**Driverless pallet transfer vehicle, 40 a year**

**Who and why**
- We run pallet transport inside customers' plants and build and repair our own vehicles.
- We need a laser-guided vehicle with two telescopic forks that hands pallets to stands on either side.

**Load and handover**
- Pallet 1,200 x 800 mm, long side along the vehicle; up to 300 kg and 1,000 mm tall, pallet included.
- Stands hold the pallet's underside 650 mm above the floor and are open beneath it.
- Lift the pallet at least 40 mm clear of the stand.
- Set a centred pallet down at least 20 mm outside the vehicle's width, without outriggers or floor anchors.
- One pick-up or set-down within 25 s.

**Travel**
- At least 0.85 m/s forward, laden.
- Eight hours on one charge; recharging without a person.
- Indoor factory floors, with dust and pallet splinters. Joint covers up to 8 mm high, with slopes up to 1 in 10.

**Limits**
- At most 2,150 mm long, 1,300 mm wide and 2,000 mm high.
- At most 750 kg empty, for goods lifts.

**Safety**
- ISO 3691-4; detection of people to PL d.
- People walk in the same aisles.

**Service on site**
- One technician can push a dead vehicle away without lifting gear.
- The battery comes out sideways onto a cart, without a crane.

**Making**
- Our own welding and machine shop, with a small fitting crew.
- No tooling that only pays at thousands of parts.

---

**Three hundred kilos outside the wheels**

The handover sets the layout. A pallet 800 deep that lands 20 mm outside the vehicle has its centre about a metre from the vehicle's middle. I settle on 1,150 mm over the side edges and a reach of 1,000 each way, which leaves 1,000 - 400 - 575 = 25 mm.

Three wheels would be simplest: one that steers and drives at the front, two at the rear. With rear wheels at y = 490 and the front one 1,200 ahead on the centreline, the tipping line passes 286 mm from the middle. A 580 kg vehicle holds 580 x 0.286 = 166 kg m, less 44 for the fork stages that have moved out. The load tips with 300 x 0.714 = 214. It falls over.

So I add a castor at each front corner. With the near castor trailed inward, the line is at about 456 mm. Now 264 - 44 = 220 kg m stands against 300 x 0.544 = 163.

The driven wheel has to be sprung, or it would lift off an uneven floor. But its 2.7 kN takes 275 x 0.456 = 125 kg m away from what holds the frame down, and the vehicle would start to roll over. Two hydraulic cylinders therefore lock the suspension before the forks leave the middle.

The weight limit leaves room for ballast that does work. Four sealed 12 V, 100 Ah lead blocks lie low across the middle: 122 kg and 4.8 kWh. I reckon with 450 W on average, so eight hours take 3.6 kWh.

**Forks no longer than the vehicle is wide**

A single sliding stage, even 1,300 long in a vehicle of the full permitted width, would have to travel 1,070. That leaves about 200 mm between its end rollers, and 3.1 kN on the inner ones of each fork. Three levels, a fixed base and two moving stages of 500 each, keep 490 mm between end rollers. The inner force falls to 1.47 x 510 / 490 = 1.5 kN, and the vehicle stays narrower.

The middle stage is the cantilever. Its two rails are 42CrMo4, 20 thick and 76 or more high, with a milled track for each neighbour. At the last base roller they share 1.47 kN x 0.51 m = 0.75 kN m. With grooves and screw hole taken out, that is under 30 MPa. Sealed stud rollers suit the dust.

A pinion in the middle stage rolls on a fixed rack and drives a rack under the top, which so moves twice as far. One 400 W servo with a 70:1 hollow-shaft gearbox turns a cross shaft for both forks, so they cannot get out of step. Accelerating the load at 0.5 m/s² and rolling friction ask for about 0.65 kN at the middle stages; I count on 1.2 kN.

For the lift, a central scissor would have to take the whole 2.9 kN m of overhang in its joints. Four 25 x 5 ball screws at y = ±430 take it as push and pull. The load alone puts 4.9 kN on the near pair and pulls the far pair up with 2.94 x 0.57 / 0.86 = 1.95 kN, so every screw stands in a double-row angular contact bearing. One chain links all four. Load and forks, about 430 kg, need 4.2 kN x 5 mm / 2π = 3.4 N m before losses; the 500 W servo and its 10:1 gearbox give 16.

Lowered, the forks' mats are at 603 and their end stops at 630, so they pass 20 under a pallet on its stand. A lift of 100 brings the mats to 703.

**One wheel that drives, steers and follows the floor**

I would like the drive under the deck, but its steering motor reaches 578 above the floor and the forks' cross shaft lies at 370. The drive goes ahead of the deck, and the length limit allows it.

Four springs press with 2.0 kN; with the unit's weight the 250 x 80 wheel bears 2.7 kN, good for 0.81 kN at a friction of 0.3. Rolling and an acceleration of 0.5 m/s² take about 0.67 kN. A 1 kW servo through a 40:1 wheel gearbox gives 110 N m, or 880 N. At 3,000 rpm that is 0.98 m/s.

The yoke hangs from a four-point slewing bearing. Turning the tyre on the spot takes about 2.7 kN x 0.8 x 20 mm = 43 N m, against 150 from the steering drive.

With castors on an 8 mm joint cover, the drive wheel must drop 8 x 1,200 / 1,020 = 9.4 mm. It has 10.

**What keeps people out of its way**

A PL d scanner in the nose looks ahead 200 mm above the floor at the bumper. Braking with 780 N slows 963 kg at 0.81 m/s², so from 1 m/s the vehicle stops in 0.12 + 0.62 = 0.74 m; the field is 1.3 m deep. A flexible band, side edges and a rear foam bumper cover the rest while it travels. Nothing scans behind, so I hold reversing to 0.2 m/s.

The navigation laser must see over a load whose top travels at 1,603. An arched mast of 70 x 40 x 3 tube carries its window to about 1,717.

**Forty a year from plate and tube**

The frame is laser-cut S235 plate and four 80 x 40 x 4 tubes, welded in a jig. Welding pulls plates out of true, so the lift pads and the ledges over the drive are cut 1 mm too thick and faced afterwards. Those ledges alone are S355: the lock cylinders' rods press on them with 17 kN / 81 mm² = 210 MPa, close to the yield of S235. Pinions and pins are turned, the forks' rails, ties and feet are milled, and the fork top is a sawn extrusion. The rounded covers are ABS formed over a raised tool, and the console is printed in nylon; neither needs an injection mould. Motors, gearboxes, bearings, screws, castors, scanners and electronics are bought, all but one output board.

The traction cables rise through the slewing bearing's bore and arch over to the bulkhead. The reach motor's cables hang in a loop that follows the lift. Mast wiring runs inside the posts; most other long runs are tied to a raceway or lie in a duct.

Assembly starts with the welded frame on trestles, where it gets its rear wheels and castors. The drive unit comes in from below, then the lift, the forks built on a bench, the battery, the wired mast and the covers. For service, the battery rolls out to the right and stops at 300 until a cart is under it. Two jack screws behind the front doors raise the braked drive wheel 10 mm, and the vehicle can be pushed.

**Against the brief**

Besides the tipping test and the assessment to ISO 3691-4, three trials hold up the vehicle's release: that of a tall load at a stand, that of the rescue case, and the spring brake's, which will set speed limits that the model that follows doesn't have yet.

- Pallet and height: to be tested for a load taller than about 840 mm. The mast's crown comes back to 586 mm ahead of the deck's middle, and a centred load would reach 600. So the vehicle stops 50 mm further forward at every stand and carries the load that much further back, with 179 kg on the rear fork. A test must show that the 586 - 550 = 36 mm then left covers its stopping error and a skewed pallet. The rear fork's rails bear a fifth more, still under 36 MPa.
- 300 kg at full reach: met by calculation, with 220 against 163 kg m; a tipping test is due.
- Lift clear of the stand: met, 53 mm less some 5 for lean, play and bending.
- Set-down clearance: met, 25 mm for a centred pallet.
- Handover: met by calculation, four moves of 4 s plus ramps, about 18 s.
- Speed: met by calculation, 0.98 m/s, provided the spring brake's trial leaves at least 0.85.
- Eight hours: to be tested, since 450 W is an estimate.
- Recharging: two contacts face a floor charger; to be tested.
- Joint covers: met only as drawn, 9.4 of 10 mm. Tyre wear and the welded castor plates' tolerance must still be set against the 0.6 left, and the struts given more travel if it doesn't cover them. The rear wheels' 5 kN up a slope of 1 in 10, with rolling, takes about 0.7 of the 0.81 kN of grip.
- Dust and splinters: to be tested. The rollers are sealed, but the racks have no covers of their own, and the lift's chains only a pan beneath them.
- Size: met, 1,930 x 1,150 x 1,737 mm.
- Mass: met. I budgeted 580 kg; the pieces add up to about 663, of the 750 allowed.
- ISO 3691-4 and PL d: not met yet. Nothing detects a person in the forks' way as they go out. That needs side scanners, or stands with a guarded zone, which I must settle with the buyer. The rest is to be assessed and tested.
- Pushing a dead vehicle: met by calculation on a level floor, if it died with the forks in and the lock valves open: about 0.19 kN laden at 2 % rolling resistance. To be tested if it died with the forks out or the valves shut. For that, a rescue case is to come with the vehicle, though it isn't in the model yet, with a fifth servo drive, a 48 V, 2 Ah battery, a converter to 24 V and a small safety relay. The reach and lift motors' cables are plugged onto it in the cabinet, one motor at a time; it opens their brakes and moves the forks for as long as its button is held. Bringing them in and a full lift take 1.2 kN x 0.5 m + 4.2 kN x 0.1 m = 1.0 kJ before losses, of the battery's 350. The case opens the lock valves too, but only while both fork switches, plugged onto it as well, see the forks in the middle. Any sooner, the springs could push the vehicle over. For the same reason it drives the reach motor only while the valves' own switches report both shut.
- Battery change: met as drawn. Once its four lock screws and the right-hand mullion are out, the 342 mm wide tray rolls through a 370 mm window onto a cart, on rollers 108 mm above the floor.
- Tooling: no injection or casting moulds; the forming tools and extrusion dies are not costed, so it isn't shown that they pay at 40 a year; quotes must settle that.

The weak spots are mine. A pallet 130 mm too far out cuts the tipping load to 220 / 0.674 = 326 kg at the budgeted mass, so the lift's current is limited and a tilt switch stops the reach. The spring brake alone needs a friction of 0.47, more than a dusty floor may give. It must be tried on such a floor, laden, forward, backward and turning. Each speed must be held to what then stops within the 1.3 m field or, where only a bumper or an edge guards, within its give, which may cost some of the 0.98 m/s. The battery strap passes only 5 mm under the lowered lift beam: the tolerances from track to strap must be added up before release, and the cart must stand level with the tracks.

design.py (build123d, millimetres) builds the pieces and their assembly, and ends with product, the parts list, where each made piece names the folder of its shop programs. Its other words: bodies: what moves as one, the first standing still; joins: how the copies of a body hold; joints: a tree, each at 0 in the pose drawn; stops: copies that meet at the end of a range; couples: gears, screws, belts and cables; rolls: how it runs on the floor; springs: their two ends; cables: drawn only; order: each copy with the way it comes from, and how far; show: about six seconds of the product at work; along: threaded on before the wire is fixed; carries: the load of its use; yearly: how many are made in a year; spec: the ratings, loads, sizes and flows of such a product; drives: what moves each axis; tools: tool points with their payload. Part 1 of 6:

FILE: design.py
"""Laser-guided vehicle with two telescopic forks. X forward, Y left, Z up; the origin is on the floor under the middle of the deck."""

from functools import cache
from math import acos, asin, atan2, cos, degrees, hypot, pi, radians, sin, sqrt, tan

from build123d import *


# ---- Body
HALF_L, HALF_W, DECK, CLEAR = 650, 550, 530, 35
NOTCH_Z, SHEET = 472, 1.5
FORK_X = 255
COVER_W, COVER_XS = 275, (-2 * FORK_X, 0, 2 * FORK_X)
COVER_SCREWS, COVER_SLOTS, COVER_SLOT_PITCH = (-110, 110), 8, 120
RIB_T, RIB_H, RIB_HALF, RIB_BRIM = 1, 28, 60, 74
DOOR_Z, DOOR_H, DOOR_GAP, DOOR_END, DOOR_DEPTH = 87, 384, 1.5, 646.5, 18
PIVOT_X, PIVOT_Y, HINGE_T = 638.5, 543, 5
DOOR_OPEN = {"front": 128, "rear": 100}
LATCH_X, LATCH_Z, LATCH_H, SPINDLE_DROP = 78, 272, 125, 45
REAR_WALL_T, REAR_TOP, REAR_LOW, REAR_DEPTH = 3, 585, 152, 93
REAR_SLOTS = ((-480, 100), (-320, 190), (0, 250), (320, 190), (480, 100))  # middle, length
EDGE_Z, EDGE_L, EDGE_SCREWS, EDGE_PORT_X = 57, 1240, (-580, -290, 0, 290, 580), 608
EDGE_TIP = HALF_W + 25
CORNER_EDGE_Z, CORNER_EDGE_H, CORNER_EDGE_TURN = 30, 16, 60
CORNER_PORT_X, CORNER_PORT_D = 745, 7
BUMPER_Z, BUMPER_H, BUMPER_D, BUMPER_CORNER, BUMPER_SCREWS = 30, 120, 180, 70, [(y, 100) for y in (-390, -130, 130, 390)]
BUMPER_PORT = (193, 105)
BUMPER_SEATS = [(y, z - BUMPER_Z - BUMPER_H / 2) for y, z in BUMPER_SCREWS]

# ---- Frame
SIDE_Y, SIDE_T, BULKHEAD_T, REAR_T = 520, 8, 10, 8
TUBE_W, TUBE_H, TUBE_WALL, TUBE_OFF = 80, 40, 4, 100
TUBE_TOP = CLEAR + TUBE_H
TUBE_OUT = FORK_X + TUBE_OFF + TUBE_W / 2
PAD_T, PAD_IN = 14, 262
HOIST_AT = (622, 497)
PAD_TOP = CLEAR + PAD_T
CHEEK_Y, CHEEK_T, CHEEK_TOP = 270, 10, 355
MULLION_SCREWS = [(x, z) for x in (-30, 30) for z in (95, 450)]
REAR_WALL_SCREWS, REAR_STANDOFFS = ((-470, 320), (470, 320)), [(y, z) for y in (-470, 470) for z in (190, 445)]
CONTACTS_X, CONTACTS_Y, CONTACT_Y, CONTACT_T, CONTACT_SCREWS, SLEEVE_L = -600, 190, 45, 10, (-105, 105), 18
BELLY_T, BELLY_SCREWS = 2, ((-45, -156), (45, -156), (0, 73))
RACEWAY_Y, RACEWAY_TOP, RACEWAY_T, RACEWAY_LIP = 193, 402, 2, 14
CLIP_XS, CLIP_Z, CLIP_GROOVE, CLIP_H = (242, 450), 165, 10, 12
MOTOR_WINDOW = (310, 430, 305, 345, 15)

# ---- Wheels
STEER_X, WHEELBASE, STEER_RANGE = 700, 1200, 92
AXLE_X = STEER_X - WHEELBASE
DRIVE_R, DRIVE_W, DRIVE_RIM = 125, 80, 200
REAR_R, REAR_W, REAR_RIM, REAR_Y, WHEEL_GAP = 100, 50, 160, 490, 5
CASTOR_X, CASTOR_Y, CASTOR_H, CASTOR_R, CASTOR_TRAIL = 545, 445, 135, 40, 25
CASTOR_HOLES = [(x, y) for x in (-52.5, 52.5) for y in (-40, 40)]

# ---- Drive and steering unit
DISC_Z, DISC_T, GEAR_W = 256, 12, 20
GEAR_Z = DISC_Z + DISC_T
RING_Z, RING_H = GEAR_Z + GEAR_W, 25
PLATE_Z, PLATE_T = RING_Z + RING_H, 15
PLATE_TOP = PLATE_Z + PLATE_T
WEB_Y, WEB_T, WEB_R = 46, 15, 85
STEER_M, RING_TEETH, STEER_TEETH, STEER_ANGLE = 3, 100, 20, 45
STEER_CENTRES = STEER_M * (RING_TEETH + STEER_TEETH) / 2
RING_PILOT, RING_PCD, YOKE_PCD, HUB_PCD, CASE_PCD = 250, 300, 200, 70, 132
LUG_W, LUG_R, STOP_R, STOP_D, SWITCH_R = 30, 215, 178, 28, 205
STOP_ANGLE = 180 - STEER_RANGE - degrees(asin((LUG_W + STOP_D) / 2 / STOP_R))
SWITCH_ANGLE = 180 - STEER_RANGE - degrees(asin(LUG_W / 2 / SWITCH_R)) + 1
TRAVEL, STRUT_X, STRUT_Y, JACK_X, JACK_Y = 10, 155, 228, -110, 243
LEDGE_Z, LEDGE_T = PLATE_TOP + TRAVEL, 14
STRUT_D, STRUT_PIN, STRUT_ROD, STRUT_PCD, STRUT_FLANGE_T, STRUT_LOW, STRUT_BUSH_L = 54, 40, 25, 66, 8, 195, 20
# The four springs give 2.0 kN, and 67 N more or less for each mm; with the unit's weight the wheel bears 2.7 kN, 28 % of the laden vehicle.
SPRING_WIRE, SPRING_D, SPRING_COILS, SPRING_FREE, SPRING_FITTED, SPRING_Z = 4.5, 36, 8, 100, 70, 218
CYLINDER_W, CYLINDER_L, CYLINDER_FLANGE_T, CYLINDER_EARS, CYLINDER_ROD, ROD_THREAD_L = 36, 70, 8, ((-28, 0), (28, 0)), 14, 16
PISTON_D, PISTON_Z, PISTON_T, VALVE_H, VALVE_PLUG_X = 25, 25, 10, 36, 21
GEARBOX_HOLES, ENCODER_HOLES = 75, 52
TRACTION_RATIO, STEER_RATIO, LIFT_RATIO, REACH_RATIO = 40, 40, 10, 70

# ---- Lift
LIFT, LEAD = 100, 5
SCREW_Y, GUIDE_Y, GUIDE_D = 430, 320, 30
FOOT_Y = SCREW_Y  # the load stands over the screws, so that no moment reaches nuts or bushings
BEAM_Z, BEAM_T, BEAM_HALF = 348, 15, 33
BEAM_TOP = BEAM_Z + BEAM_T
BUSHING_L, GUIDE_TOP = 64, BEAM_Z + LIFT
HOUSING_PCD, SOCKET_PCD, NUT_PCD, BUSHING_PCD = 100, 70, 51, 60
NUT_L, NUT_FLANGE, NUT_PILOT = 50, 10, 10
SCREW_END, SCREW_TOP = PAD_TOP - 10, BEAM_Z + LIFT + NUT_PILOT + 2
NUT_HOLE_ANGLES = (-45, 0, 45, 135, 180, 225)  # DIN 69051
THRUST_W, SPROCKET_Z, SPROCKET_L, TOOTH_W = 20.6, 91, 30, 7.2
CHAIN_PITCH, CHAIN_PLATE, CHAIN_W, SPROCKET_TEETH, TENSION_TEETH = 12.7, 12, 17, 19, 18  # ISO 606 08B-1
CHAIN_R, TENSION_R = (CHAIN_PITCH / 2 / sin(pi / count) for count in (SPROCKET_TEETH, TENSION_TEETH))
UPPER_ROW = SPROCKET_Z + SPROCKET_L - TOOTH_W
LIFT_MOTOR_Y, BRIDGE_TOP, BRIDGE_T = 106, 151, 5
BRIDGE_SCREWS = [(x, y) for x in (-88, 88) for y in (-35, 35)]
TENSION_Y, TENSION_W, ARM_T, ARM_SCREW_XS = 120, 18.2, 8, (340, 372)
CHAIN_DIP = 43  # takes up the 16 by which 236 links exceed the way round the screws; at 72 it takes two links more
CHAIN_X = FORK_X + CHAIN_R
TENSIONERS = [(CHAIN_X - TENSION_R, -TENSION_Y, TENSION_R), (CHAIN_X + TENSION_R - CHAIN_DIP, 0, -TENSION_R), (CHAIN_X - TENSION_R, TENSION_Y, TENSION_R)]
STEADY = (TENSION_R - CHAIN_X - 5, 0, TENSION_R)  # carries the middle of the rear span
LIFT_SWITCH_X, LIFT_SWITCH_ZS = 392, [BEAM_Z + BEAM_T / 2 + z for z in (0, LIFT)]

# ---- Forks; across a fork, +X is its driven side
REACH, OVERTRAVEL = 500, 3  # of each stage
FORK_TOP, FORK_W, FORK_L, FORK_WEB, FORK_LEG_Z, FORK_PAD_T = 600, 190, 1060, 8, 556, 3
END_STOP_W, END_STOP_T, END_STOP_TOP = 200, 20, 630
END_SCREWS = [(x, z) for x in (-86.5, 86.5) for z in (566, 588)]
FORK_IN, FORK_PLATE_T, BASE_L, BASE_LOW, BASE_TOP = 78, 12, 1030, 482, 552
RAIL_IN, RAIL_T, RAIL_TOP, RAIL_LOW, GROOVE_W, GROOVE_DEPTH = 55, 20, 590, 514, 26.3, 11
LOW_TRACK, HIGH_TRACK, ROLLER_YS = 536, 570, (-490, -245, 0, 245, 490)
TIE_T, STOP_L, STOP_X = 12, 30, -25
TIE_END = REACH + OVERTRAVEL + (STOP_L + TIE_T) / 2
FORK_M, PINION_TEETH, IDLER_TEETH, DOUBLER_TEETH = 2, 30, 56, 38
RAIL_PITCH_Z = 512
IDLER_Z = RAIL_PITCH_Z - FORK_M * IDLER_TEETH / 2
SHAFT_Z = IDLER_Z - FORK_M * (IDLER_TEETH + PINION_TEETH) / 2
RACK = 20
FOOT_TOP = LOW_TRACK - FORK_M * DOUBLER_TEETH / 2 + FORK_M - RACK
FOOT_T, FOOT_BOLT_X, FOOT_FLANGE, FOOT_SCREW_ZS, SIDE_DOWEL_Z, DOWEL_X = 30, 106, 20, (440, 470), 455, 62
FOOT_HORN_TOP = FOOT_TOP + 14  # the doubling pinion's teeth pass over it
STUD_HOLE, STUD_L, STUD_THREAD_L = 10, 23, 12  # stud roller KR26, M10x1
GUARD_GAP, GUARD_T, GUARD_LOW, GUARD_TOP, GUARD_SCREW_Z, GUARD_SCREW_YS = 20, 2, 420, 521, 496, (-370, -125, 125, 370)
GUARD_X = FORK_IN + FORK_PLATE_T + GUARD_GAP
END_GUARD_TOP, END_GUARD_SCREWS = RAIL_PITCH_Z - 4, [(s * (FORK_IN + FORK_PLATE_T / 2), GUARD_SCREW_Z) for s in (-1, 1)]
RACK_SIDE_HOLES, RACK_BACK_HOLES, RACK_HOLE_Z = (-FOOT_Y, 0, FOOT_Y), (-480, -175, 175, 480), 8
FLANGE_HOLES = 64  # UCF204
FORK_SENSOR_X = 27  # it sees an inner tie, and the end ties' notches pass over it
SHAFT_D, SHAFT_BACK, SHAFT_FRONT = 20, -420, 375
KEY_XS = (-385, -312, 312)

# ---- Battery
BLOCK_L, BLOCK_W, BLOCK_H, BLOCK_GAP, PACKING_T = 330, 172, 215, 2, 6
TRAY_Z, TRAY_T, TRAY_HALF_X, TRAY_HALF_Y, TRAY_H = 108, 3, 171, 353, 60
TRACK_X, TRACK_SCREW_Y, LOCK_Y, CATCH_Y, SILL_Y = 135, 420, 385, -359, -498
TRAY_GUIDE_YS, TRAY_GUIDE_H, TRAY_GUIDE_T, TRAY_PLAY, HANDLE_EARS = (-330, 260), 60, 4, 1, ((-60, 78), (60, 78))
PULL_OUT, PULL_STOP_X, PULL_STOP_Y, PULL_STOP_Z, PULL_STOP_T = 300, -185, -490, 150, 8  # so far out, the battery's middle is still 198 inside the sill rollers
PLUNGER_M, PLUNGER_PITCH, PLUNGER_PIN, PLUNGER_NOSE, PLUNGER_THREAD_L = 16, 1.5, 10, 6, 26
STRAP_W, STRAP_STUD_XS, STRAP_STUD_Z, FOAM_FITTED = 140, (-45, 45), 40, 14
STRAP_TOP = TRAY_T + BLOCK_H + FOAM_FITTED
FUSE_AT, SOCKET_AT = (36, 147), (-36, 147)

# ---- Mast
POST_X, POST_W, POST_D, POST_WALL, POST_LOW = 685, 40, 70, 3, 40
POST_Y = HALF_W - POST_W / 2
KNEE_Z, ELBOW_Z, LEAN, LEAN_UPPER, POST_BEND_R = 1125, 1340, 16, 31, 200
ELBOW_IN = (ELBOW_Z - KNEE_Z) * tan(radians(LEAN))
CROWN_LOW, CROWN_TOP, CROWN_BEAM, CROWN_WALL = 1345, 1605, 1552, 3
CROWN_HALF, CROWN_LEAN, CROWN_D, CROWN_DRUM, CROWN_OPENING = 494, 17, 80, 98, (443, 315)
HEAD_TUBE_Z, LASER_D = 1574, 162
LASER_PLATE_T = CROWN_TOP - HEAD_TUBE_Z - POST_W // 2
POST_TOP = HEAD_TUBE_Z - POST_W / 2 * (1 - sin(radians(LEAN_UPPER)))
LASER_SCREWS, LASER_DOWELS, LASER_LEAD_Y = [(x, y) for x in (-52, 52) for y in (-30, 30)], ((-60, 0), (60, 0)), 102
DIAMOND_D, DIAMOND_LAND, DIAMOND_W = 4.9, 1.5, 4  # the head of the scanner's second pin
CROWN_SCREW_YS, CROWN_LEG_SCREW_Z = (-270, 270), 1362
STOP_BUTTON_Z, AMBER_Z, AMBER_SCREWS, POST_PORT_Z = 915, 1250, (-38, 38), 640
POST_OUTER_SCREW_Z, POST_INNER_SCREW_ZS = 1050, (1175, 1295, 1480)
BUTTON_HOLE, BUTTON_KEY, RING_NUT_D, KEY_HOLE = 22.3, 3.2, 28, 32  # IEC 60947-5-1
MAST_FOOT_T, MAST_FOOT_W, MAST_BOLT_Y, MAST_BOLT_ZS = 10, 70, 465, (175, 235, 295, 355)
ANTENNA_Y = -165

# ---- Cabinet
CABINET_TOP, CABINET_LOW, CABINET_WALL = 730, 184, 4
CABINET_X = POST_X + POST_D / 2 + 1
NOSE, NOSE_HALF, NOSE_BOW, NOSE_CORNER, DRAFT = 955, 547, 1800, 130, 1.2
SKIRT_HALF, SKIRT_T, SKIRT_ARCH = NOSE_HALF - 4, 3, 13  # its lower edge is cut back over so many degrees of the bow, each way
BAND_NOSE, BAND_BOW, BAND_CORNER, BAND_Z, BAND_H, BAND_T = 1100, 1300, 230, 40, 140, 5
BAND_SCREW_X, BAND_SCREW_ZS, BAND_CLAMP_W, BAND_BOLT_Y, BAND_BOLT_Z = POST_X + 19, (65, 155), 28, 255, 110
BAND_BACK = BAND_SCREW_X - BAND_CLAMP_W / 2
BRACKET_Y, BRACKET_ZS = 490, (205, 560)
SCANNER_X, SCANNER_Z, SCANNER_D, SCANNER_W, HOOD_H, SCANNER_H, SCANNER_RECESS = 927, 186, 100, 102, 100, 170, 126
SCANNER_DIP = 4  # its scan plane, 26 above its foot, is 200 above the floor at the bumper, 193 at 0.1 m ahead of it and 109 at the field's end
SCANNER_HOLES, SCANNER_THREAD_L, SCANNER_PLUG_Z, SCANNER_SHEET, SCANNER_SHIM = ((13, 114), (13, 154)), 12, 130, 4, 1.5
LAMP_Y, LAMP_SCREWS = -225, (-21, 21)
CONSOLE_Y, CONSOLE_W, CONSOLE_BACK, CONSOLE_D, CONSOLE_H, CONSOLE_TILT, CONSOLE_SCREWS = 160, 320, 665, 115, 138, 12, (-120, 120)
PANEL_W, PANEL_H, PANEL_T, PANEL_UP = 300, 116, 3, 68
PANEL_SCREWS = [(x, y) for x in (-143, 143) for y in (-51, 51)]
DISPLAY_X, BUTTON_AT = -47, {"White": (64, 30), "Black": (94, 30), "Orange": (124, 30), "Blue": (72, -8), "Red": (116, -8)}
PENDANT_AT = (60, -38)
LOAD_SENSOR_YS, LOAD_SENSOR_Z = (-470, 0, 470), 713  # on a pallet's boards whether it is raised or not, and above the raised forks

# ---- Backplate, as (y, z)
BACKPLATE_X, BACKPLATE_T = HALF_L + MAST_FOOT_T, 4
FACE_X = BACKPLATE_X + BACKPLATE_T
BACKPLATE_SCREWS = [(y, z) for y in (-455, 455) for z in (410, 660)]
BACK_WALL_SCREWS = [(s * y, z) for s in (-1, 1) for y, z in ((455, 545), (495, 610), (495, 675))]
DRIVE_AT = [(y, 575) for y in (200, 265, 330, 395)]
CONTROLLER_AT, BOARD_AT, FAN_AT, DIN_AT = (-335, 615), (-140, 615), (40, 612), (-290, 446)
DIN_L = 310
CONTACTOR_AT, PRECHARGE_AT, TILT_AT, CABLE_WINDOW = (105, 470), (10, 478), (-85, 478), (-135, -25, 396, 438, 10)
DUCT_YS, DUCT_Z, DUCT_W, DUCT_DEPTH, DUCT_SCREW_YS = (-465, 145), 529, 40, 60, (-420, -160, 120)
BOARD_L, BOARD_W, BOARD_T, BOARD_R, BOARD_HOLES = 110, 70, 1.6, 2, [(x, y) for x in (-50, 50) for y in (-30, 30)]
DRIVE_EARS, CONTROLLER_EARS, CONTACTOR_EARS, DIN_SCREWS = ((17, -83), (17, 83)), ((-98, 0), (98, 0)), ((-38, 0), (38, 0)), ((-140, 0), (140, 0))
BOARD_ROW, BOARD_OUTPUTS, BOARD_SUPPLY, BOARD_CONTROL = 22, (-36, -18, 0, 18, 36), -32, 18
FAN_HOLES = 105
ISOLATOR_AT, CHARGE_AT, HORN_AT, BOX_EARS = (-400, 400), (-375, 240), (370, 250), ((0, -42), (0, 42))

# ---- Threads and screws
PITCH = {3: 0.5, 4: 0.7, 5: 0.8, 6: 1, 8: 1.25, 10: 1.5, 12: 1.75}
FREE = {3: 3.4, 4: 4.5, 5: 5.5, 6: 6.6, 8: 9, 10: 11, 12: 13.5}
CAP_HEAD = {3: 5.5, 4: 7, 5: 8.5, 6: 10, 8: 13, 10: 16, 12: 18}
BUTTON_HEAD = {3: 5.7, 4: 7.6, 5: 9.5, 6: 10.5, 8: 14, 10: 17.5}
SOCKET = {3: 2.5, 4: 3, 5: 4, 6: 5, 8: 6, 10: 8, 12: 10}
THICK_WASHER, THIN_WASHER = 4, 1.6
RIVET_NUT, RIVET_NUT_L, RIVET_NUT_SLEEVE = {4: 6, 5: 7, 8: 11}, {4: 10, 5: 11, 8: 15}, {4: 4.5, 5: 4.5, 8: 6}
LEAD_IN = 0.8
SUNK = 2.24  # ISO 10642 head, in diameters

UP, DOWN = (Align.CENTER, Align.CENTER, Align.MIN), (Align.CENTER, Align.CENTER, Align.MAX)
CUT = Mode.SUBTRACT
PX, NX, PY, NY, PZ, NZ = (1, 0, 0), (-1, 0, 0), (0, 1, 0), (0, -1, 0), (0, 0, 1), (0, 0, -1)
SIDES = (-1, 1)


# ================================================================ Places, patterns and common features
def at(x=0, y=0, z=0, way=PZ, across=None):
    """A place whose Z points along way, and its X along across."""
    return Location(Plane((x, y, z), across or (PY if abs(way[0]) > 0.9 else PX), way))


def polar(r, angle):
    return r * cos(radians(angle)), r * sin(radians(angle))


def ring_of(pcd, count, start=None):
    return [polar(pcd / 2, (180 / count if start is None else start) + 360 / count * k) for k in range(count)]


def square_of(side):
    return [(a * side / 2, b * side / 2) for a in SIDES for b in SIDES]


def about(centre, points):
    return [(centre[0] + x, centre[1] + y) for x, y in points]


def on(place, points, z=0, flip=False):
    """Points of a pattern as places on a piece, at height z; flip turns them upside down."""
    return [place * at(x, y, z, NZ if flip else PZ) for x, y in points]


def block(x0, x1, y0, y1, z0, z1, mode=Mode.ADD):
    with Locations(((x0 + x1) / 2, (y0 + y1) / 2, (z0 + z1) / 2)):
        Box(abs(x1 - x0), abs(y1 - y0), abs(z1 - z0), mode=mode)


def rod(d, z0, z1, places=((0, 0),), mode=Mode.ADD):
    with Locations(*places), Locations((0, 0, min(z0, z1))):
        Cylinder(d / 2, abs(z1 - z0), align=UP, mode=mode)


def holes(places, d, depth=None):
    """Through holes, or holes that go depth down from their places."""
    if depth:
        rod(d, -depth, 0, places, CUT)
    else:
        with Locations(*places):
            Hole(d / 2)


def tapped(places, m, depth):
    holes(places, m, depth)
    holes(places, m - PITCH[m], depth + 2.5 * PITCH[m])


def drilled(places, d, depth):
    """Blind holes that end in the drill's point."""
    holes(places, d, depth)
    with Locations(*places), Locations(at(z=-depth, way=NZ)):
        Cone(d / 2, 0, 0.3 * d, align=UP, mode=CUT)


def seats(places, d, t):
    """Bores through a plate from z = 0 to t, with a lead-in at both faces."""
    holes(places, d)
    with Locations(*places), Locations(at(), at(z=t, way=NZ)):
        Cone(d / 2 + LEAD_IN, d / 2, LEAD_IN, align=UP, mode=CUT)


def countersunk(places, m, depth):
    holes(places, FREE[m], depth)
    top = SUNK * m + 0.6
    with Locations(*places):
        Cone(m / 2, top / 2, (top - m) / 2, align=DOWN, mode=CUT)


def window(x0, x1, y0, y1, r, mode=CUT):
    with Locations(((x0 + x1) / 2, (y0 + y1) / 2)):
        RectangleRounded(abs(x1 - x0), abs(y1 - y0), r, mode=mode)


def outline(*corners):
    """A sketch through corners (x, y) or (x, y, radius)."""
    with BuildSketch() as sketch:
        points = [c[:2] for c in corners]
        area = sum(a[0] * b[1] - a[1] * b[0] for a, b in zip(points, points[1:] + points[:1]))
        Polygon(*(points if area > 0 else points[::-1]), align=None)
        for x, y, r in [c for c in corners if len(c) == 3]:
            fillet(sketch.vertices().sort_by_distance((x, y, 0))[0], r)
    return sketch.sketch


def mirrored(*half):
    """Corners of a symmetric outline from those on its +X side."""
    return [*half, *[(-c[0], *c[1:]) for c in reversed(half)]]


def turned(profile):
    """Revolves a closed profile of (radius, z) about Z."""
    revolve(Plane.XZ * outline(*profile), Axis.Z)


def sleeve(bore, outer, length, edge=0.5):
    """The profile of a ring with broken edges."""
    r, big = bore / 2, outer / 2
    return [(r + edge, 0), (big - edge, 0), (big, edge), (big, length - edge), (big - edge, length), (r + edge, length), (r, length - edge), (r, edge)]


def folded(path, t, r):
    """The section of sheet t thick that lies left of path, with inside radius r at each corner."""
    points = [Vector(*p) for p in path]
    ways = [(b - a).normalized() for a, b in zip(points, points[1:])]
    lefts = [Vector(-w.Y, w.X) for w in ways]
    near, far = [path[0]], [tuple(points[0] + lefts[0] * t)[:2]]
    for p, a, b in zip(points[1:], lefts, lefts[1:]):
        turns_left = a.cross(b).Z > 0
        near.append((p.X, p.Y, r + t if turns_left else r))
        far.append((*tuple(p + (a + b) * (t / (1 + a.dot(b))))[:2], r if turns_left else r + t))
    return outline(*near, path[-1], tuple(points[-1] + lefts[-1] * t)[:2], *reversed(far))


def pan(length, width, depth, t, r, x_flange=None, y_flange=None):
    """A sheet on z = 0 with a flange bent up at each edge; x_flange and y_flange are the flanges' lengths, if they are short."""
    inner_l, inner_w = length - 2 * (t + r), width - 2 * (t + r)
    for plane, span, long in ((Plane.XZ, length, x_flange or inner_w - 2 * t), (Plane.YZ, width, y_flange or inner_l - 2 * t)):
        extrude(plane * folded([(-span / 2, depth), (-span / 2, 0), (span / 2, 0), (span / 2, depth)], t, r), long / 2, both=True)


BACKLASH = 0.08  # of the module, on each gear


@cache
def teeth(m, count):
    """An involute gear's outline, 20 degrees, with a tooth on +X."""
    pitch = m * count / 2
    base, tip, root = pitch * cos(radians(20)), pitch + m, pitch - 1.25 * m
    start = max(base, pitch - 0.8 * m)

    def half(r):
        roll = acos(min(base / r, 1))
        return degrees((pi / 2 - BACKLASH) * m / 2 / pitch + tan(radians(20)) - radians(20) - tan(roll) + roll)

    step, mid, foot = 360 / count, (start + tip) / 2, degrees(m * (0.38 + 1.35 / count) / root)
    tooth = [
        Edge.make_three_point_arc(polar(start, -half(start)), polar(mid, -half(mid)), polar(tip, -half(tip))),
        Edge.make_line(polar(tip, -half(tip)), polar(tip, half(tip))),
        Edge.make_three_point_arc(polar(tip, half(tip)), polar(mid, half(mid)), polar(start, half(start))),
        Edge.make_three_point_arc(polar(start, half(start)), polar(root + 0.12 * m, step / 2 - foot), polar(root, step / 2)),
        Edge.make_three_point_arc(polar(root, step / 2), polar(root + 0.12 * m, step / 2 + foot), polar(start, step - half(start))),
    ]
    return Face(Wire([edge.rotate(Axis.Z, step * k) for k in range(count) for edge in tooth]))


def rack_gaps(length, first):
    """The gaps of a rack along X whose teeth point to +Y, with the pitch line on Y = 0 and a gap at first."""
    step, slope = pi * FORK_M, tan(radians(20))
    half = (pi / 2 + BACKLASH) * FORK_M / 2
    deep, high = 1.25 * FORK_M, 1.25 * FORK_M
    count = int(length / 2 / step) + 2
    gap = [(-half - slope * high, high), (slope * deep - half, -deep), (half - slope * deep, -deep), (half + slope * high, high)]
    comb = [(first + step * k + x, y) for k in range(-count, count + 1) for x, y in gap]
    return Face(Wire.make_polygon([*comb, (comb[-1][0], 2 * high), (comb[0][0], 2 * high)]))


def keyway(bore, z0, z1):
    """DIN 6885 keyway, 6 wide, toward +X."""
    block(0, bore / 2 + 2.8, -3, 3, z0, z1, CUT)


def nose_plan(half, back, apex, bow, corner, draft=0):
    """The plan of a bowed front with round corners, from x = back to apex."""
    front = half - (apex - back) * tan(radians(draft))
    x = apex - bow + sqrt(bow**2 - front**2)
    front = half - (x - back) * tan(radians(draft))
    with BuildSketch() as sketch:
        with BuildLine():
            Polyline((x, front), (back, half), (back, -half), (x, -front))
            ThreePointArc((x, -front), (apex, 0), (x, front))
        make_face()
        fillet(sketch.vertices().group_by(Axis.X)[-1], corner)
    return sketch.sketch


def bow_at(y, apex, bow):
    """How far forward a bowed front stands at y."""
    return apex - bow + sqrt(bow**2 - y**2)


def bowed_band(half, back, apex, bow, corner, t):
    """A strip t thick round a bowed front; a short flat lies between its rolled bends."""
    flat, reach = 2 * t, bow - corner
    turn = asin((half - corner) / reach)
    for _ in range(3):
        turn = asin((half - corner - flat * cos(turn)) / reach)
    with BuildSketch() as sketch:
        with BuildLine():
            ends = []
            for inset in (0, t):
                a = Vector(apex - bow, 0) + Vector(cos(turn), sin(turn)) * (bow - inset)
                b = a + Vector(-sin(turn), cos(turn)) * flat
                centre = b - Vector(cos(turn), sin(turn)) * (corner - inset)
                c = Vector(centre.X, half - inset)
                m = centre + Vector(*polar(corner - inset, degrees(turn) / 2 + 45))
                ThreePointArc((a.X, -a.Y), (apex - inset, 0), a)
                for s in SIDES:
                    Line((a.X, s * a.Y), (b.X, s * b.Y))
                    ThreePointArc((b.X, s * b.Y), (m.X, s * m.Y), (c.X, s * c.Y))
                    Line((c.X, s * c.Y), (back, s * c.Y))
                ends.append(c.Y)
            for s in SIDES:
                Line((back, s * ends[0]), (back, s * ends[1]))
        make_face()
    return sketch.sketch


def box_section(w, h, wall):
    with BuildSketch() as sketch:
        RectangleRounded(w, h, 2 * wall)
        RectangleRounded(w - 2 * wall, h - 2 * wall, wall, mode=CUT)
    return sketch.sketch


# ================================================================ Frame
def make_side_plate():
    """X along the vehicle, Y up. The deck ribs lie in the notches of its horns, and shackles in the end horns hoist the vehicle."""
    with BuildPart() as part:
        with BuildSketch():
            window(-HALF_L, HALF_L, CLEAR, NOTCH_Z, 1, Mode.ADD)
            for x in COVER_XS:
                window(x - 134.5, x + 134.5, NOTCH_Z - 20, DECK - SHEET, 2, Mode.ADD)
                window(x - RIB_BRIM - 3, x + RIB_BRIM + 3, DECK - SHEET - RIB_H, DECK + 10, 5)
            window(-185, 185, TRAY_Z - 3, 430, 8)
            tab = [(LIFT_SWITCH_X + 22, 435, 12), (LIFT_SWITCH_X + 22, BEAM_Z - 12, 15), (LIFT_SWITCH_X - 22, BEAM_Z - 12, 15), (LIFT_SWITCH_X - 22, 435, 12)]
            add(outline((250, 180, 25), (610, 180, 25), (610, 435, 25), *tab, (250, 435, 25)), mode=CUT)
            window(-610, -250, 160, 435, 25)
        extrude(amount=SIDE_T)
        holes([(AXLE_X, REAR_R)], 25)
        holes([(x, EDGE_Z) for x in EDGE_SCREWS] + [(x, CLIP_Z) for x in CLIP_XS] + MULLION_SCREWS, 5)
        holes([(LIFT_SWITCH_X, z) for z in LIFT_SWITCH_ZS], 12)
        holes([(s * HOIST_AT[0], HOIST_AT[1]) for s in SIDES], 20)
        holes([(EDGE_PORT_X, EDGE_Z)], 10)
        tapped([at(x + dx, DECK - SHEET, SIDE_T / 2, PY) for x in COVER_XS for dx in COVER_SCREWS], 4, 10)
    return part.part


def make_bulkhead():
    """X across the vehicle, Y up; the drive unit swings in its arch."""
    arch = CHEEK_Y + CHEEK_T
    with BuildPart() as part:
        with BuildSketch():
            add(outline(*mirrored((arch, CHEEK_TOP), (arch, CLEAR), (SIDE_Y, CLEAR), (SIDE_Y, NOTCH_Z - 2))))
            window(-250, RACEWAY_Y - 35, CHEEK_TOP + 35, NOTCH_Z - 32, 20)
            for s in SIDES:
                window(s * MOTOR_WINDOW[0], s * MOTOR_WINDOW[1], *MOTOR_WINDOW[2:])
                window(s * 320, s * 480, 65, 110, 15)
        extrude(amount=BULKHEAD_T)
        holes([(s * MAST_BOLT_Y, z) for s in SIDES for z in MAST_BOLT_ZS], 10)
        holes([(s * BRACKET_Y, BRACKET_ZS[0]) for s in SIDES], 13.5)
        holes([p for centre in (ISOLATOR_AT, HORN_AT) for p in about(centre, BOX_EARS)], 5)
        holes(about(CHARGE_AT, CONTACTOR_EARS), 4)
    return part.part


def make_rear_plate():
    with BuildPart() as part:
        with BuildSketch():
            window(-SIDE_Y, SIDE_Y, CLEAR, NOTCH_Z - 2, 1, Mode.ADD)
            window(-435, RACEWAY_Y - 30, 130, 425, 30)
            window(RACEWAY_Y + 30, 435, 130, 425, 30)
        extrude(amount=REAR_T)
        holes([*REAR_WALL_SCREWS, *REAR_STANDOFFS], 6)
        holes(BUMPER_SCREWS, FREE[8])
        holes([BUMPER_PORT], 10)
    return part.part


def make_cross_tube():
    """Along Y. All four carry the same holes, for the rivet nuts of the battery tracks, the motor bridge and the tension arms."""
    with BuildPart() as part:
        extrude(Plane.XZ * box_section(TUBE_W, TUBE_H, TUBE_WALL), SIDE_Y, both=True)
        top = [(FORK_X - TUBE_OFF - TRACK_X, s * TRACK_SCREW_Y) for s in SIDES] + [(x - FORK_X - TUBE_OFF, y) for x in ARM_SCREW_XS for _, y, _ in TENSIONERS]
        top += [(x - TUBE_OFF, s * (LIFT_MOTOR_Y + y)) for s in SIDES for x, y in BRIDGE_SCREWS if x > 0]
        holes(on(Location(), top, TUBE_H / 2), RIVET_NUT[8], TUBE_WALL)
    return part.part


def make_lift_pad():
    """Between two cross tubes, with its origin under the screw. The four are faced in one set-up when the frame is welded, and stay bare."""
    guide = (0, GUIDE_Y - SCREW_Y)
    with BuildPart() as part:
        with BuildSketch():
            window(TUBE_W / 2 - TUBE_OFF, TUBE_OFF - TUBE_W / 2, PAD_IN - SCREW_Y, SIDE_Y - SCREW_Y, 1, Mode.ADD)
        extrude(amount=PAD_T)
        holes([(0, 0)], 38)
        holes(ring_of(HOUSING_PCD, 4) + about(guide, ring_of(SOCKET_PCD, 4)), FREE[8])
        holes([guide], FREE[10])
        holes(BELLY_SCREWS, 6)
    return part.part


BELLY_HOLES = [(a * FORK_X + x, b * (SCREW_Y + y)) for a in SIDES for b in SIDES for x, y in BELLY_SCREWS]


def make_belly_pan():
    """Keeps hands and dirt from the chains."""
    with BuildPart() as part:
        with BuildSketch():
            RectangleRounded(2 * (FORK_X + TUBE_OFF - 20), 2 * SIDE_Y - 10, 15)
            for a, b in square_of(2):
                window(a * FORK_X - 48, a * FORK_X + 48, b * (GUIDE_Y - 36), b * (SCREW_Y + 48), 10)
        extrude(amount=BELLY_T)
        holes(BELLY_HOLES, 7.5)
    return part.part


RACEWAY_L = 2 * HALF_L - REAR_T - BULKHEAD_T


def make_raceway():
    """Along X, upside down, under the forks' guards. The cables are tied to both faces of its web."""
    with BuildPart() as part:
        extrude(Plane.YZ * folded([(-25, RACEWAY_LIP), (-25, 0), (25, 0), (25, RACEWAY_LIP)], RACEWAY_T, RACEWAY_T), RACEWAY_L / 2, both=True)
        with BuildSketch():
            with GridLocations(140, 24, 9, 2):
                SlotOverall(14, 4)
        extrude(amount=RACEWAY_T, mode=CUT)
    return part.part


BUMPER_SWITCH_SCREWS = [(x, BAND_BOLT_Z) for x in (845, 895)]


def make_drive_cheek():
    front = bow_at(CHEEK_Y + CHEEK_T, NOSE - SKIRT_T, NOSE_BOW - SKIRT_T)
    with BuildPart() as part:
        with BuildSketch():
            add(
                outline(
                    (TUBE_OUT, CLEAR), (front, CLEAR), (front, CABINET_LOW - 10), (885, 230, 30), (885, CHEEK_TOP, 10), (510, CHEEK_TOP, 10),
                    (TUBE_OUT, TUBE_TOP + 25, 10)
                )
            )
            window(530, 605, 100, 290, 25)
            window(690, 815, 100, 290, 25)
        extrude(amount=CHEEK_T)
        holes(BUMPER_SWITCH_SCREWS, 5)
    return part.part


STRUTS, CYLINDERS = [(a * STRUT_X, b * STRUT_Y) for a in SIDES for b in SIDES], [(0, s * JACK_Y) for s in SIDES]


def make_ledge():
    """As on the left, with its origin on the steering axis. Its underside, the strut pins' seats and the lock rod's hole are machined when the frame is welded."""
    end, neck = STRUT_X + 25, JACK_Y - 18
    with BuildPart() as part:
        extrude(outline(*mirrored((end, CHEEK_Y), (end, STRUT_Y - 25, 15), (STRUT_X - 25, STRUT_Y - 25, 15), (STRUT_X - 50, neck, 15))), LEDGE_T)
        seats([p for p in STRUTS if p[1] > 0], STRUT_ROD, LEDGE_T)
        holes([(s * JACK_X, JACK_Y) for s in SIDES], FREE[12])
        # The end of the lock cylinder's rod bears on the underside, round its screw
        holes(CYLINDERS[1:], FREE[8])
    return part.part


def make_contact_tab():
    """Stands out from the rear plate, with its origin over a screw of the contact block."""
    with BuildPart() as part:
        extrude(outline((REAR_T - HALF_L - CONTACTS_X, -20), (20, -20, 10), (20, 20, 10), (REAR_T - HALF_L - CONTACTS_X, 20)), REAR_T)
        holes([(0, 0)], 6)
    return part.part


def make_tray_guide():
    """Along X, the tray on its -Y side; its flare takes in a tray that comes 12 aside."""
    with BuildPart() as part:
        extrude(folded([(-33, 12), (0, 0), (70, 0)], TRAY_GUIDE_T, TRAY_GUIDE_T), TRAY_GUIDE_H / 2, both=True)
    return part.part


def make_wheel_cheek():
    back = REAR_T - HALF_L
    with BuildPart() as part:
        extrude(
            outline((back, CLEAR), (-TUBE_OUT, CLEAR), (-TUBE_OUT, TUBE_TOP + 10, 5), (AXLE_X + 30, 145, 30), (AXLE_X - 30, 145, 30), (back, TUBE_TOP)), CHEEK_T
        )
        holes([(AXLE_X, REAR_R)], 32)
    return part.part


def make_castor_plate():
    x, y = HALF_L - BULKHEAD_T - CASTOR_X, SIDE_Y - CASTOR_Y
    with BuildPart() as part:
        extrude(outline((x, y), (-80, y), (-70, -58, 15), (x, -70)), CHEEK_T)
        holes(CASTOR_HOLES, 10)
    return part.part


def make_hinge_tab():
    reach = PIVOT_Y - SIDE_Y - SIDE_T
    with BuildPart() as part:
        with BuildSketch():
            add(outline((-6.5, -reach), (6.5, -reach), (6.5, 5.2, 5), (-6.5, 5.2, 5)))
        extrude(amount=HINGE_T)
        holes([(0, 0)], 4.98)
    return part.part


def make_nose_skirt():
    """Its corners reach below the band, and back under the posts, to carry the corner edges."""
    low = CORNER_EDGE_Z - CORNER_EDGE_H / 2 - CLEAR
    arch = about((NOSE - NOSE_BOW, 0), [(0, 0), *[polar(2 * NOSE_BOW, s * SKIRT_ARCH) for s in SIDES]])
    with BuildPart() as part:
        extrude(Pos(0, 0, low) * bowed_band(SKIRT_HALF, BAND_BACK, NOSE, NOSE_BOW, NOSE_CORNER, SKIRT_T), CABINET_LOW - 2 - CLEAR - low, dir=PZ)
        block(0, CABINET_X + 2, -HALF_W, HALF_W, low + CORNER_EDGE_H, CABINET_LOW, CUT)
        extrude(outline(*arch), -low, dir=NZ, mode=CUT)
        holes([at(NOSE, s * BAND_BOLT_Y, BAND_BOLT_Z - CLEAR, PX) for s in SIDES], 16, 40)
        holes([at(CORNER_PORT_X, 0, CORNER_EDGE_Z - CLEAR, PY)], CORNER_PORT_D)
    return part.part


# ================================================================ Rear wheels
BEARING_SEAT = 51.98 / 2  # 52 N7
REAR_HUB = [
    (26.5, 0), (79, 0), (80, 1), (80, REAR_W - 1), (79, REAR_W), (26.5, REAR_W), (BEARING_SEAT, REAR_W - 0.5), (BEARING_SEAT, REAR_W - 15), (22, REAR_W - 15),
    (22, 15), (BEARING_SEAT, 15), (BEARING_SEAT, 0.5)
]
AXLE_SLEEVE_L = WHEEL_GAP + CHEEK_T + 1.5
AXLE_L = AXLE_SLEEVE_L + REAR_W + WHEEL_GAP + SIDE_T - 1
REAR_AXLE = [(0, -3.5), (15.5, -3.5), (16, -3), (16, 0), (12.49, 0), (12.49, AXLE_L - 1), (11.5, AXLE_L), (0, AXLE_L)]
WHEEL_SPACER, BEARING_SPACER = sleeve(25.2, 32, WHEEL_GAP, 0.3), sleeve(25.2, 32, REAR_W - 30, 0.3)
AXLE_SLEEVE = sleeve(25.04, 31.94, AXLE_SLEEVE_L)


def make_rear_hub():
    """Seats for two 6205 bearings."""
    with BuildPart() as part:
        turned(REAR_HUB)
        holes(ring_of(106, 6), 24)
    return part.part


def make_rear_axle():
    """A pin spanner holds its head."""
    with BuildPart() as part:
        turned(REAR_AXLE)
        tapped([at(z=AXLE_L)], 10, 22)
        drilled([at(s * 8, 0, -3.5, NZ) for s in SIDES], 5, 4)
    return part.part


def make_axle_sleeve():
    """Slides in the cheek, so that the bearings are clamped to the side plate alone."""
    with BuildPart() as part:
        turned(AXLE_SLEEVE)
    return part.part


def make_wheel_spacer():
    with BuildPart() as part:
        turned(WHEEL_SPACER)
    return part.part


def make_bearing_spacer():
    with BuildPart() as part:
        turned(BEARING_SPACER)
    return part.part


# ================================================================ Drive and steering unit
STEER_AT, ENCODER_AT = [Rot(0, 0, s * STEER_ANGLE) * Pos(STEER_CENTRES, 0) for s in (1, -1)]
STOP_AT = [polar(STOP_R, s * STOP_ANGLE) for s in SIDES]
SWITCH_AT = [polar(SWITCH_R, s * SWITCH_ANGLE) for s in SIDES]
DISC_PORTS, LIFTING_EYES = ((-14, 72), (14, 72)), [(x, y) for x in (-95, 95) for y in (-205, 205)]
GUSSET_X, GUSSET_T, HUB_WEB = 66, 8, 12


def make_drive_plate():
    end, side = STRUT_X + 43, CHEEK_Y - 2
    half = [(172, 45, 30), (end, 90, 30), (end, side, 12), (-end, side, 12), (-end, STRUT_Y - 42, 20), (-135, 140, 30), (-172, 60, 60)]
    with BuildPart() as part:
        extrude(outline(*half, *[(x, -y, r) for x, y, r in reversed(half)]), PLATE_T)
        seats([(0, 0)], RING_PILOT, PLATE_T)
        holes(ring_of(RING_PCD, 8), FREE[12])
        holes([(JACK_X, s * JACK_Y) for s in SIDES] + SWITCH_AT, 12)
        holes(STOP_AT, FREE[10])
        holes(LIFTING_EYES, 8)
        seats(STRUTS, STRUT_D, PLATE_T)
        holes([p for strut in STRUTS for p in about(strut, ring_of(STRUT_PCD, 4))], 6)
        holes(CYLINDERS, CYLINDER_ROD + 4)
        holes([p for centre in CYLINDERS for p in about(centre, CYLINDER_EARS)], 6)
        seats([STEER_AT], 60, PLATE_T)
        holes(on(STEER_AT, square_of(GEARBOX_HOLES)), 8)
        seats([ENCODER_AT], 36, PLATE_T)
        holes(on(ENCODER_AT, square_of(ENCODER_HOLES)), 5)
    return part.part


def strut_pin_profile():
    """From the top down, with z = 0 on the ledge's underside: spigot, upper journal, the spring's seat, lower journal."""
    rod_r, big, seat, end = STRUT_ROD / 2 - 0.01, STRUT_PIN / 2 - 0.01, SPRING_Z + SPRING_FITTED - LEDGE_Z, STRUT_LOW - TRAVEL - LEDGE_Z
    top = LEDGE_T - 2
    return [
        (0, top), (rod_r - 1, top), (rod_r, top - 1), (rod_r, 0), (big, 0), (big, seat + 1), (big - 1, seat), (rod_r, seat), (rod_r, end + 1), (rod_r - 1, end),
        (0, end)
    ]


def strut_sleeve_profile():
    """From its lower end, z = 0, up: seats for a bush at each end, and the spring's room between them."""
    r, flange, top, floor = STRUT_D / 2 - 0.02, PLATE_Z - STRUT_LOW, PLATE_TOP - STRUT_LOW, SPRING_Z - STRUT_LOW
    low, high, room = (STRUT_ROD + 3) / 2, (STRUT_PIN + 4) / 2, STRUT_PIN / 2 + 0.5
    outside = [(r - 1, 0), (r, 1), (r, flange - STRUT_FLANGE_T), (39, flange - STRUT_FLANGE_T), (39, flange), (r, flange), (r, top - 1), (r - 1, top)]
    upper = [(high + 0.5, top), (high, top - 0.5), (high, top - STRUT_BUSH_L), (room, top - STRUT_BUSH_L), (room, floor)]
    return [*outside, *upper, (low - 1, floor), (low - 1, STRUT_BUSH_L), (low, STRUT_BUSH_L), (low, 0.5), (low + 0.5, 0)]


STRUT_PIN_PROFILE, STRUT_SLEEVE = strut_pin_profile(), strut_sleeve_profile()


def make_strut_pin():
    """Hangs from a ledge. The drive plate meets the ledge, and the sleeve the pin's end cap, at the ends of the travel."""
    with BuildPart() as part:
        turned(STRUT_PIN_PROFILE)
        tapped([at(z=STRUT_PIN_PROFILE[0][1]), at(z=STRUT_PIN_PROFILE[-1][1], way=NZ)], 10, 22)
    return part.part


def make_strut_sleeve():
    with BuildPart() as part:
        turned(STRUT_SLEEVE)
        holes(ring_of(STRUT_PCD, 4), FREE[6])
    return part.part


def make_strut_spring():
    """Its coils are drawn as a tube."""
    with BuildPart() as part:
        rod(SPRING_D, 0, SPRING_FITTED)
        holes([(0, 0)], SPRING_D - 2 * SPRING_WIRE)
    return part.part


def make_yoke_disc():
    """Its lug meets the stop pins at both ends of the steering range; its tab stays 4 inside the pinions' teeth."""
    with BuildPart() as part:
        with BuildSketch():
            Circle(115)
            window(-80, 80, 0, 140, 15, Mode.ADD)
            Circle(STEER_CENTRES - STEER_TIP - 4, mode=Mode.INTERSECT)
            window(-LUG_R, 0, -LUG_W / 2, LUG_W / 2, 4, Mode.ADD)
            window(-45, 45, -55, 15, 20)
        extrude(amount=DISC_T)
        holes(ring_of(YOKE_PCD, 8), FREE[8])
        holes(DISC_PORTS, 20)
    return part.part


def make_yoke_web():
    """Its origin is on the wheel's axis."""
    with BuildPart() as part:
        with BuildSketch():
            Circle(WEB_R)
            add(outline((-WEB_R, 0), (WEB_R, 0), (74, DISC_Z - DRIVE_R), (-74, DISC_Z - DRIVE_R)))
        extrude(amount=WEB_T)
        seats([(0, 0)], 110, WEB_T)
        holes(ring_of(CASE_PCD, 4, 0), 10)
    return part.part


def make_yoke_gusset():
    with BuildPart() as part:
        extrude(outline((0, 0), (0, -62), (8, -62), (60, -8), (60, 0)), GUSSET_T)
    return part.part


def gear_blank(bore, m, count):
    r, tip = bore / 2, m * (count / 2 + 1)
    return [(r + 0.5, 0), (tip, 0), (tip, GEAR_W), (r + 0.5, GEAR_W), (r, GEAR_W - 0.5), (r, 0.5)]


RING_BORE, RING_TIP = 180, STEER_M * (RING_TEETH + 2) / 2
STEER_TIP = STEER_M * (STEER_TEETH + 2) / 2
STEER_PINION = gear_blank(20, STEER_M, STEER_TEETH)
ENCODER_SET_Z = 34
ENCODER_PINION = [(0, 0), (STEER_TIP, 0), (STEER_TIP, 12), (12, 12), (12, 43.5), (11.5, 44), (0, 44)]
STOP_PIN = [(0, 0), (STOP_D / 2 - 1, 0), (STOP_D / 2, 1), (STOP_D / 2, PLATE_Z - DISC_Z - 0.5), (STOP_D / 2 - 0.5, PLATE_Z - DISC_Z), (0, PLATE_Z - DISC_Z)]
DRIVE_HUB = [
    (25.5, 0), (99, 0), (100, 1), (100, DRIVE_W - 1), (99, DRIVE_W), (91, DRIVE_W), (90, DRIVE_W - 1), (90, HUB_WEB + 4), (86, HUB_WEB), (25.5, HUB_WEB),
    (25, HUB_WEB - 0.5), (25, 0.5)
]


def gear(blank, m, count):
    """The turned blank, with teeth cut in its rim."""
    rim, tip = m * (count / 2 - 1.5), m * (count / 2 + 1)
    turned([(min(r, rim), z) for r, z in blank])
    toothed = Face(teeth(m, count).outer_wire(), [Wire.make_circle(rim)])
    add(Solid.extrude(toothed, (0, 0, max(z for r, z in blank if r == tip))), clean=False)


def make_ring_gear():
    bores = [((0, 0), RING_BORE), *[(p, FREE[8]) for p in ring_of(YOKE_PCD, 8)]]
    with BuildPart() as part:
        add(
            Solid.extrude(Face(teeth(STEER_M, RING_TEETH).outer_wire(), [Wire.make_circle(d / 2, Plane((*p, 0))) for p, d in bores]), (0, 0, GEAR_W)),
            clean=False
        )
    return part.part


def make_steering_pinion():
    with BuildPart() as part:
        gear(STEER_PINION, STEER_M, STEER_TEETH)
        keyway(20, 0, GEAR_W)
    return part.part


def make_encoder_pinion():
    with BuildPart() as part:
        gear(ENCODER_PINION, STEER_M, STEER_TEETH)
        rod(10, 0, 44, mode=CUT)
        holes([at(12, 0, ENCODER_SET_Z, PX)], 4, 10)
    return part.part


def make_steering_stop():
    with BuildPart() as part:
        turned(STOP_PIN)
        tapped([at(z=PLATE_Z - DISC_Z)], 10, 20)
    return part.part


def make_drive_hub():
    with BuildPart() as part:
        turned(DRIVE_HUB)
        holes(ring_of(HUB_PCD, 8), FREE[10])
    return part.part


# ================================================================ Lift
SCREW_HOUSING = [(24, 0), (57.5, 0), (58, 0.5), (58, 9.5), (57.5, 10), (32, 10), (32, 26), (31, 27), (19, 27), (19, THRUST_W), (23.5, THRUST_W), (23.5, 0.5)]
SPROCKET_SPACER = sleeve(20.2, 30, SPROCKET_Z - PAD_TOP - THRUST_W, 0.3)

GUIDE_SOCKET = [(15.5, 0), (43.5, 0), (44, 0.5), (44, 9.5), (43.5, 10), (23, 10), (23, 44), (22, 45), (15.6, 45), (15.02, 44), (15.02, 0.5)]
END_CAP_T = 6
END_CAP = sleeve(FREE[10], 42, END_CAP_T)
GUIDE_L = GUIDE_TOP - PAD_TOP
GUIDE_POST = [(0, 0), (14, 0), (15, 1), (15, GUIDE_L - 1), (14, GUIDE_L), (0, GUIDE_L)]


def make_screw_housing():
    """Seat for a 3204 bearing, which stands on the pad; the housing holds it down when its screw is pulled."""
    with BuildPart() as part:
        turned(SCREW_HOUSING)
        holes(ring_of(HOUSING_PCD, 4), 8)
    return part.part


def make_sprocket_spacer():
    with BuildPart() as part:
        turned(SPROCKET_SPACER)
    return part.part


def make_guide_socket():
    with BuildPart() as part:
        turned(GUIDE_SOCKET)
        holes(ring_of(SOCKET_PCD, 4), 8)
    return part.part


def make_guide_post():
    with BuildPart() as part:
        turned(GUIDE_POST)
        tapped([at(z=GUIDE_L), at(way=NZ)], 10, 20)
    return part.part


def make_end_cap():
    """On the guide posts and strut pins, where it ends their travel, and on the rear axles."""
    with BuildPart() as part:
        turned(END_CAP)
    return part.part


NUT_HOLES = [polar(NUT_PCD / 2, angle) for angle in NUT_HOLE_ANGLES]


def make_lift_beam():
    """Carries two ball nuts, two ball bushings and one foot of each fork; +Y is outboard. The lift switches see its front end."""
    guide, end, inner, waist = GUIDE_Y - SCREW_Y, LIFT_SWITCH_X + 10, FORK_X - FOOT_BOLT_X - 16, 25
    arm = [(FORK_X + 40, -BEAM_HALF, 20), (FORK_X + 40, guide - 40, 20), (FORK_X - 40, guide - 40, 20), (FORK_X - 40, -BEAM_HALF, 20)]
    near = [(end, -BEAM_HALF, 10), *arm, (inner, -BEAM_HALF, 20), (inner - 30, -waist, 20)]
    far = [(inner - 30, waist, 20), (inner, BEAM_HALF, 20), (end, BEAM_HALF, 3)]
    with BuildPart() as part:
        extrude(outline(*mirrored(*far, *near)), BEAM_T)
        for x in (-FORK_X, FORK_X):
            seats([(x, 0)], 40, BEAM_T)
            holes(about((x, 0), NUT_HOLES), 6)
            holes([(x, guide)], 46)
            holes(about((x, guide), ring_of(BUSHING_PCD, 4)), 6)
            holes([(x + s * FOOT_BOLT_X, 0) for s in SIDES], 10)
            holes([(x + DOWEL_X * x / FORK_X, 0)], 7.98)
    return part.part


def make_motor_bridge():
    """Its slots tension the short chain."""
    high = BRIDGE_TOP - TUBE_TOP - BRIDGE_T
    with BuildPart() as part:
        extrude(Plane.XZ * folded([(-103, 0), (-58, 0), (-58, high), (58, high), (58, 0), (103, 0)], BRIDGE_T, 5), 58, both=True)
        holes([(0, 0)], 60.4)
        holes(square_of(GEARBOX_HOLES), FREE[8])
        with BuildSketch():
            with Locations(*BRIDGE_SCREWS):
                SlotOverall(21, FREE[8], rotation=90)
        extrude(amount=BRIDGE_T, mode=CUT)
    return part.part


def make_tension_arm():
    """Its sprocket stands on the origin; it is slid along its slot, then clamped."""
    with BuildPart() as part:
        with BuildSketch():
            window(-18, 132, -18, 18, 10, Mode.ADD)
            with Locations((79, 0)):
                SlotCenterToCenter(74, FREE[8], mode=CUT)
        extrude(amount=ARM_T)
        holes([(0, 0)], 12)
    return part.part


# ================================================================ Forks
def fork_plate(belly):
    """X along the fork, Y up from the floor. Dowels in its ears set the mesh of the fixed rack."""
    end, ear = BASE_L / 2, FOOT_SCREW_ZS[0] - 13
    foot = [(FOOT_Y + 45, BASE_LOW, 15), (FOOT_Y + 20, ear, 10), (FOOT_Y - 20, ear, 10), (FOOT_Y - 45, BASE_LOW, 15)]
    extrude(outline(*mirrored((end, BASE_TOP, 3), (end, BASE_LOW, 3), *foot, *belly)), FORK_PLATE_T)
    holes([(y, LOW_TRACK) for y in ROLLER_YS], STUD_HOLE)
    holes([(s * FOOT_Y, z) for s in SIDES for z in FOOT_SCREW_ZS], FREE[8])
    holes([(s * FOOT_Y, SIDE_DOWEL_Z) for s in SIDES], 7.98)
    holes([(y, GUARD_SCREW_Z) for y in GUARD_SCREW_YS], 5)
    tapped([at(s * end, GUARD_SCREW_Z, FORK_PLATE_T / 2, (s, 0, 0)) for s in SIDES], 5, 12)


def make_fork_side():
    with BuildPart() as part:
        fork_plate([(45, BASE_LOW, 15), (20, FOOT_SCREW_ZS[0] - 13, 10)])
        holes([(0, z) for z in FOOT_SCREW_ZS], FREE[8])
    return part.part


def make_fork_drive_side():
    """Its belly carries the idler, and the cross shaft's bearing or gearbox."""
    with BuildPart() as part:
        fork_plate([(85, BASE_LOW, 25), (46, SHAFT_Z + 40, 40), (46, SHAFT_Z - 46, 10)])
        holes([(0, IDLER_Z)], 16)
        holes([(0, SHAFT_Z)], 32)
        holes(about((0, SHAFT_Z), square_of(FLANGE_HOLES)), 10)
    return part.part


def make_fork_foot():
    """X across the fork, Y up from the floor. It straddles the lift screw, and the fixed rack lies against its horn."""
    flange, wide, arch, leg = BEAM_TOP + FOOT_FLANGE, FOOT_BOLT_X + 14, SCREW_TOP + 3, 45
    with BuildPart() as part:
        extrude(
            outline(
                (leg, BEAM_TOP), (wide, BEAM_TOP), (wide, flange, 3), (FORK_IN, flange, 9), (FORK_IN, FOOT_TOP), (-RACK / 2 + 14, FOOT_TOP),
                (-RACK / 2 + 14, FOOT_TOP - 8, 6.5), (-RACK / 2, FOOT_TOP - 8, 6.5), (-RACK / 2, FOOT_HORN_TOP), (-36, FOOT_HORN_TOP), (-36, FOOT_TOP, 6.5),
                (-FORK_IN, FOOT_TOP), (-FORK_IN, flange, 9), (-wide, flange, 3), (-wide, BEAM_TOP), (-leg, BEAM_TOP), (-leg, arch, 9), (leg, arch, 9)
            ),
            FOOT_T
        )
        mid = FOOT_T / 2
        holes([at(s * FOOT_BOLT_X, flange, mid, PY) for s in SIDES], FREE[10], FOOT_FLANGE)
        drilled([at(DOWEL_X, BEAM_TOP, mid, NY), *[at(s * FORK_IN, SIDE_DOWEL_Z, mid, (s, 0, 0)) for s in SIDES]], 8.02, 15)
        tapped([at(s * FORK_IN, z, mid, (s, 0, 0)) for s in SIDES for z in FOOT_SCREW_ZS], 8, 16)
        holes([at(-36, FOOT_TOP + RACK_HOLE_Z, mid, NX)], 6, 26)
        holes([at(FORK_SENSOR_X, FOOT_TOP, mid, PY)], 12, FOOT_TOP - arch + 1)
    return part.part


def make_side_guard():
    """Rises with the fork and keeps the slot beside it under 6 wide, so that no finger gets between lift and deck."""
    path = [(GUARD_X + GUARD_T, GUARD_LOW), (GUARD_X + GUARD_T, GUARD_TOP), (FORK_IN + FORK_PLATE_T + 1, GUARD_TOP)]
    with BuildPart() as part:
        extrude(Plane.XZ * folded(path, GUARD_T, GUARD_T), BASE_L / 2 - 1, both=True)
        holes([at(GUARD_X + GUARD_T, y, GUARD_SCREW_Z, PX) for y in GUARD_SCREW_YS], FREE[5], GUARD_T)
    return part.part


def make_end_guard():
    """X across the fork, Y up from the floor. It slides behind the side plate, and still fills the notch at full lift; the doubling pinion passes over it."""
    with BuildPart() as part:
        with BuildSketch():
            window(-GUARD_X - GUARD_T, GUARD_X + GUARD_T, NOTCH_Z - LIFT - 4, END_GUARD_TOP, 3, Mode.ADD)
            window(-RACK / 2 - 3, RACK / 2 + 3, LOW_TRACK - FORK_M * (DOUBLER_TEETH / 2 + 1) - 3, END_GUARD_TOP + 10, 3)
        extrude(amount=GUARD_T)
        holes(END_GUARD_SCREWS, FREE[5])
    return part.part
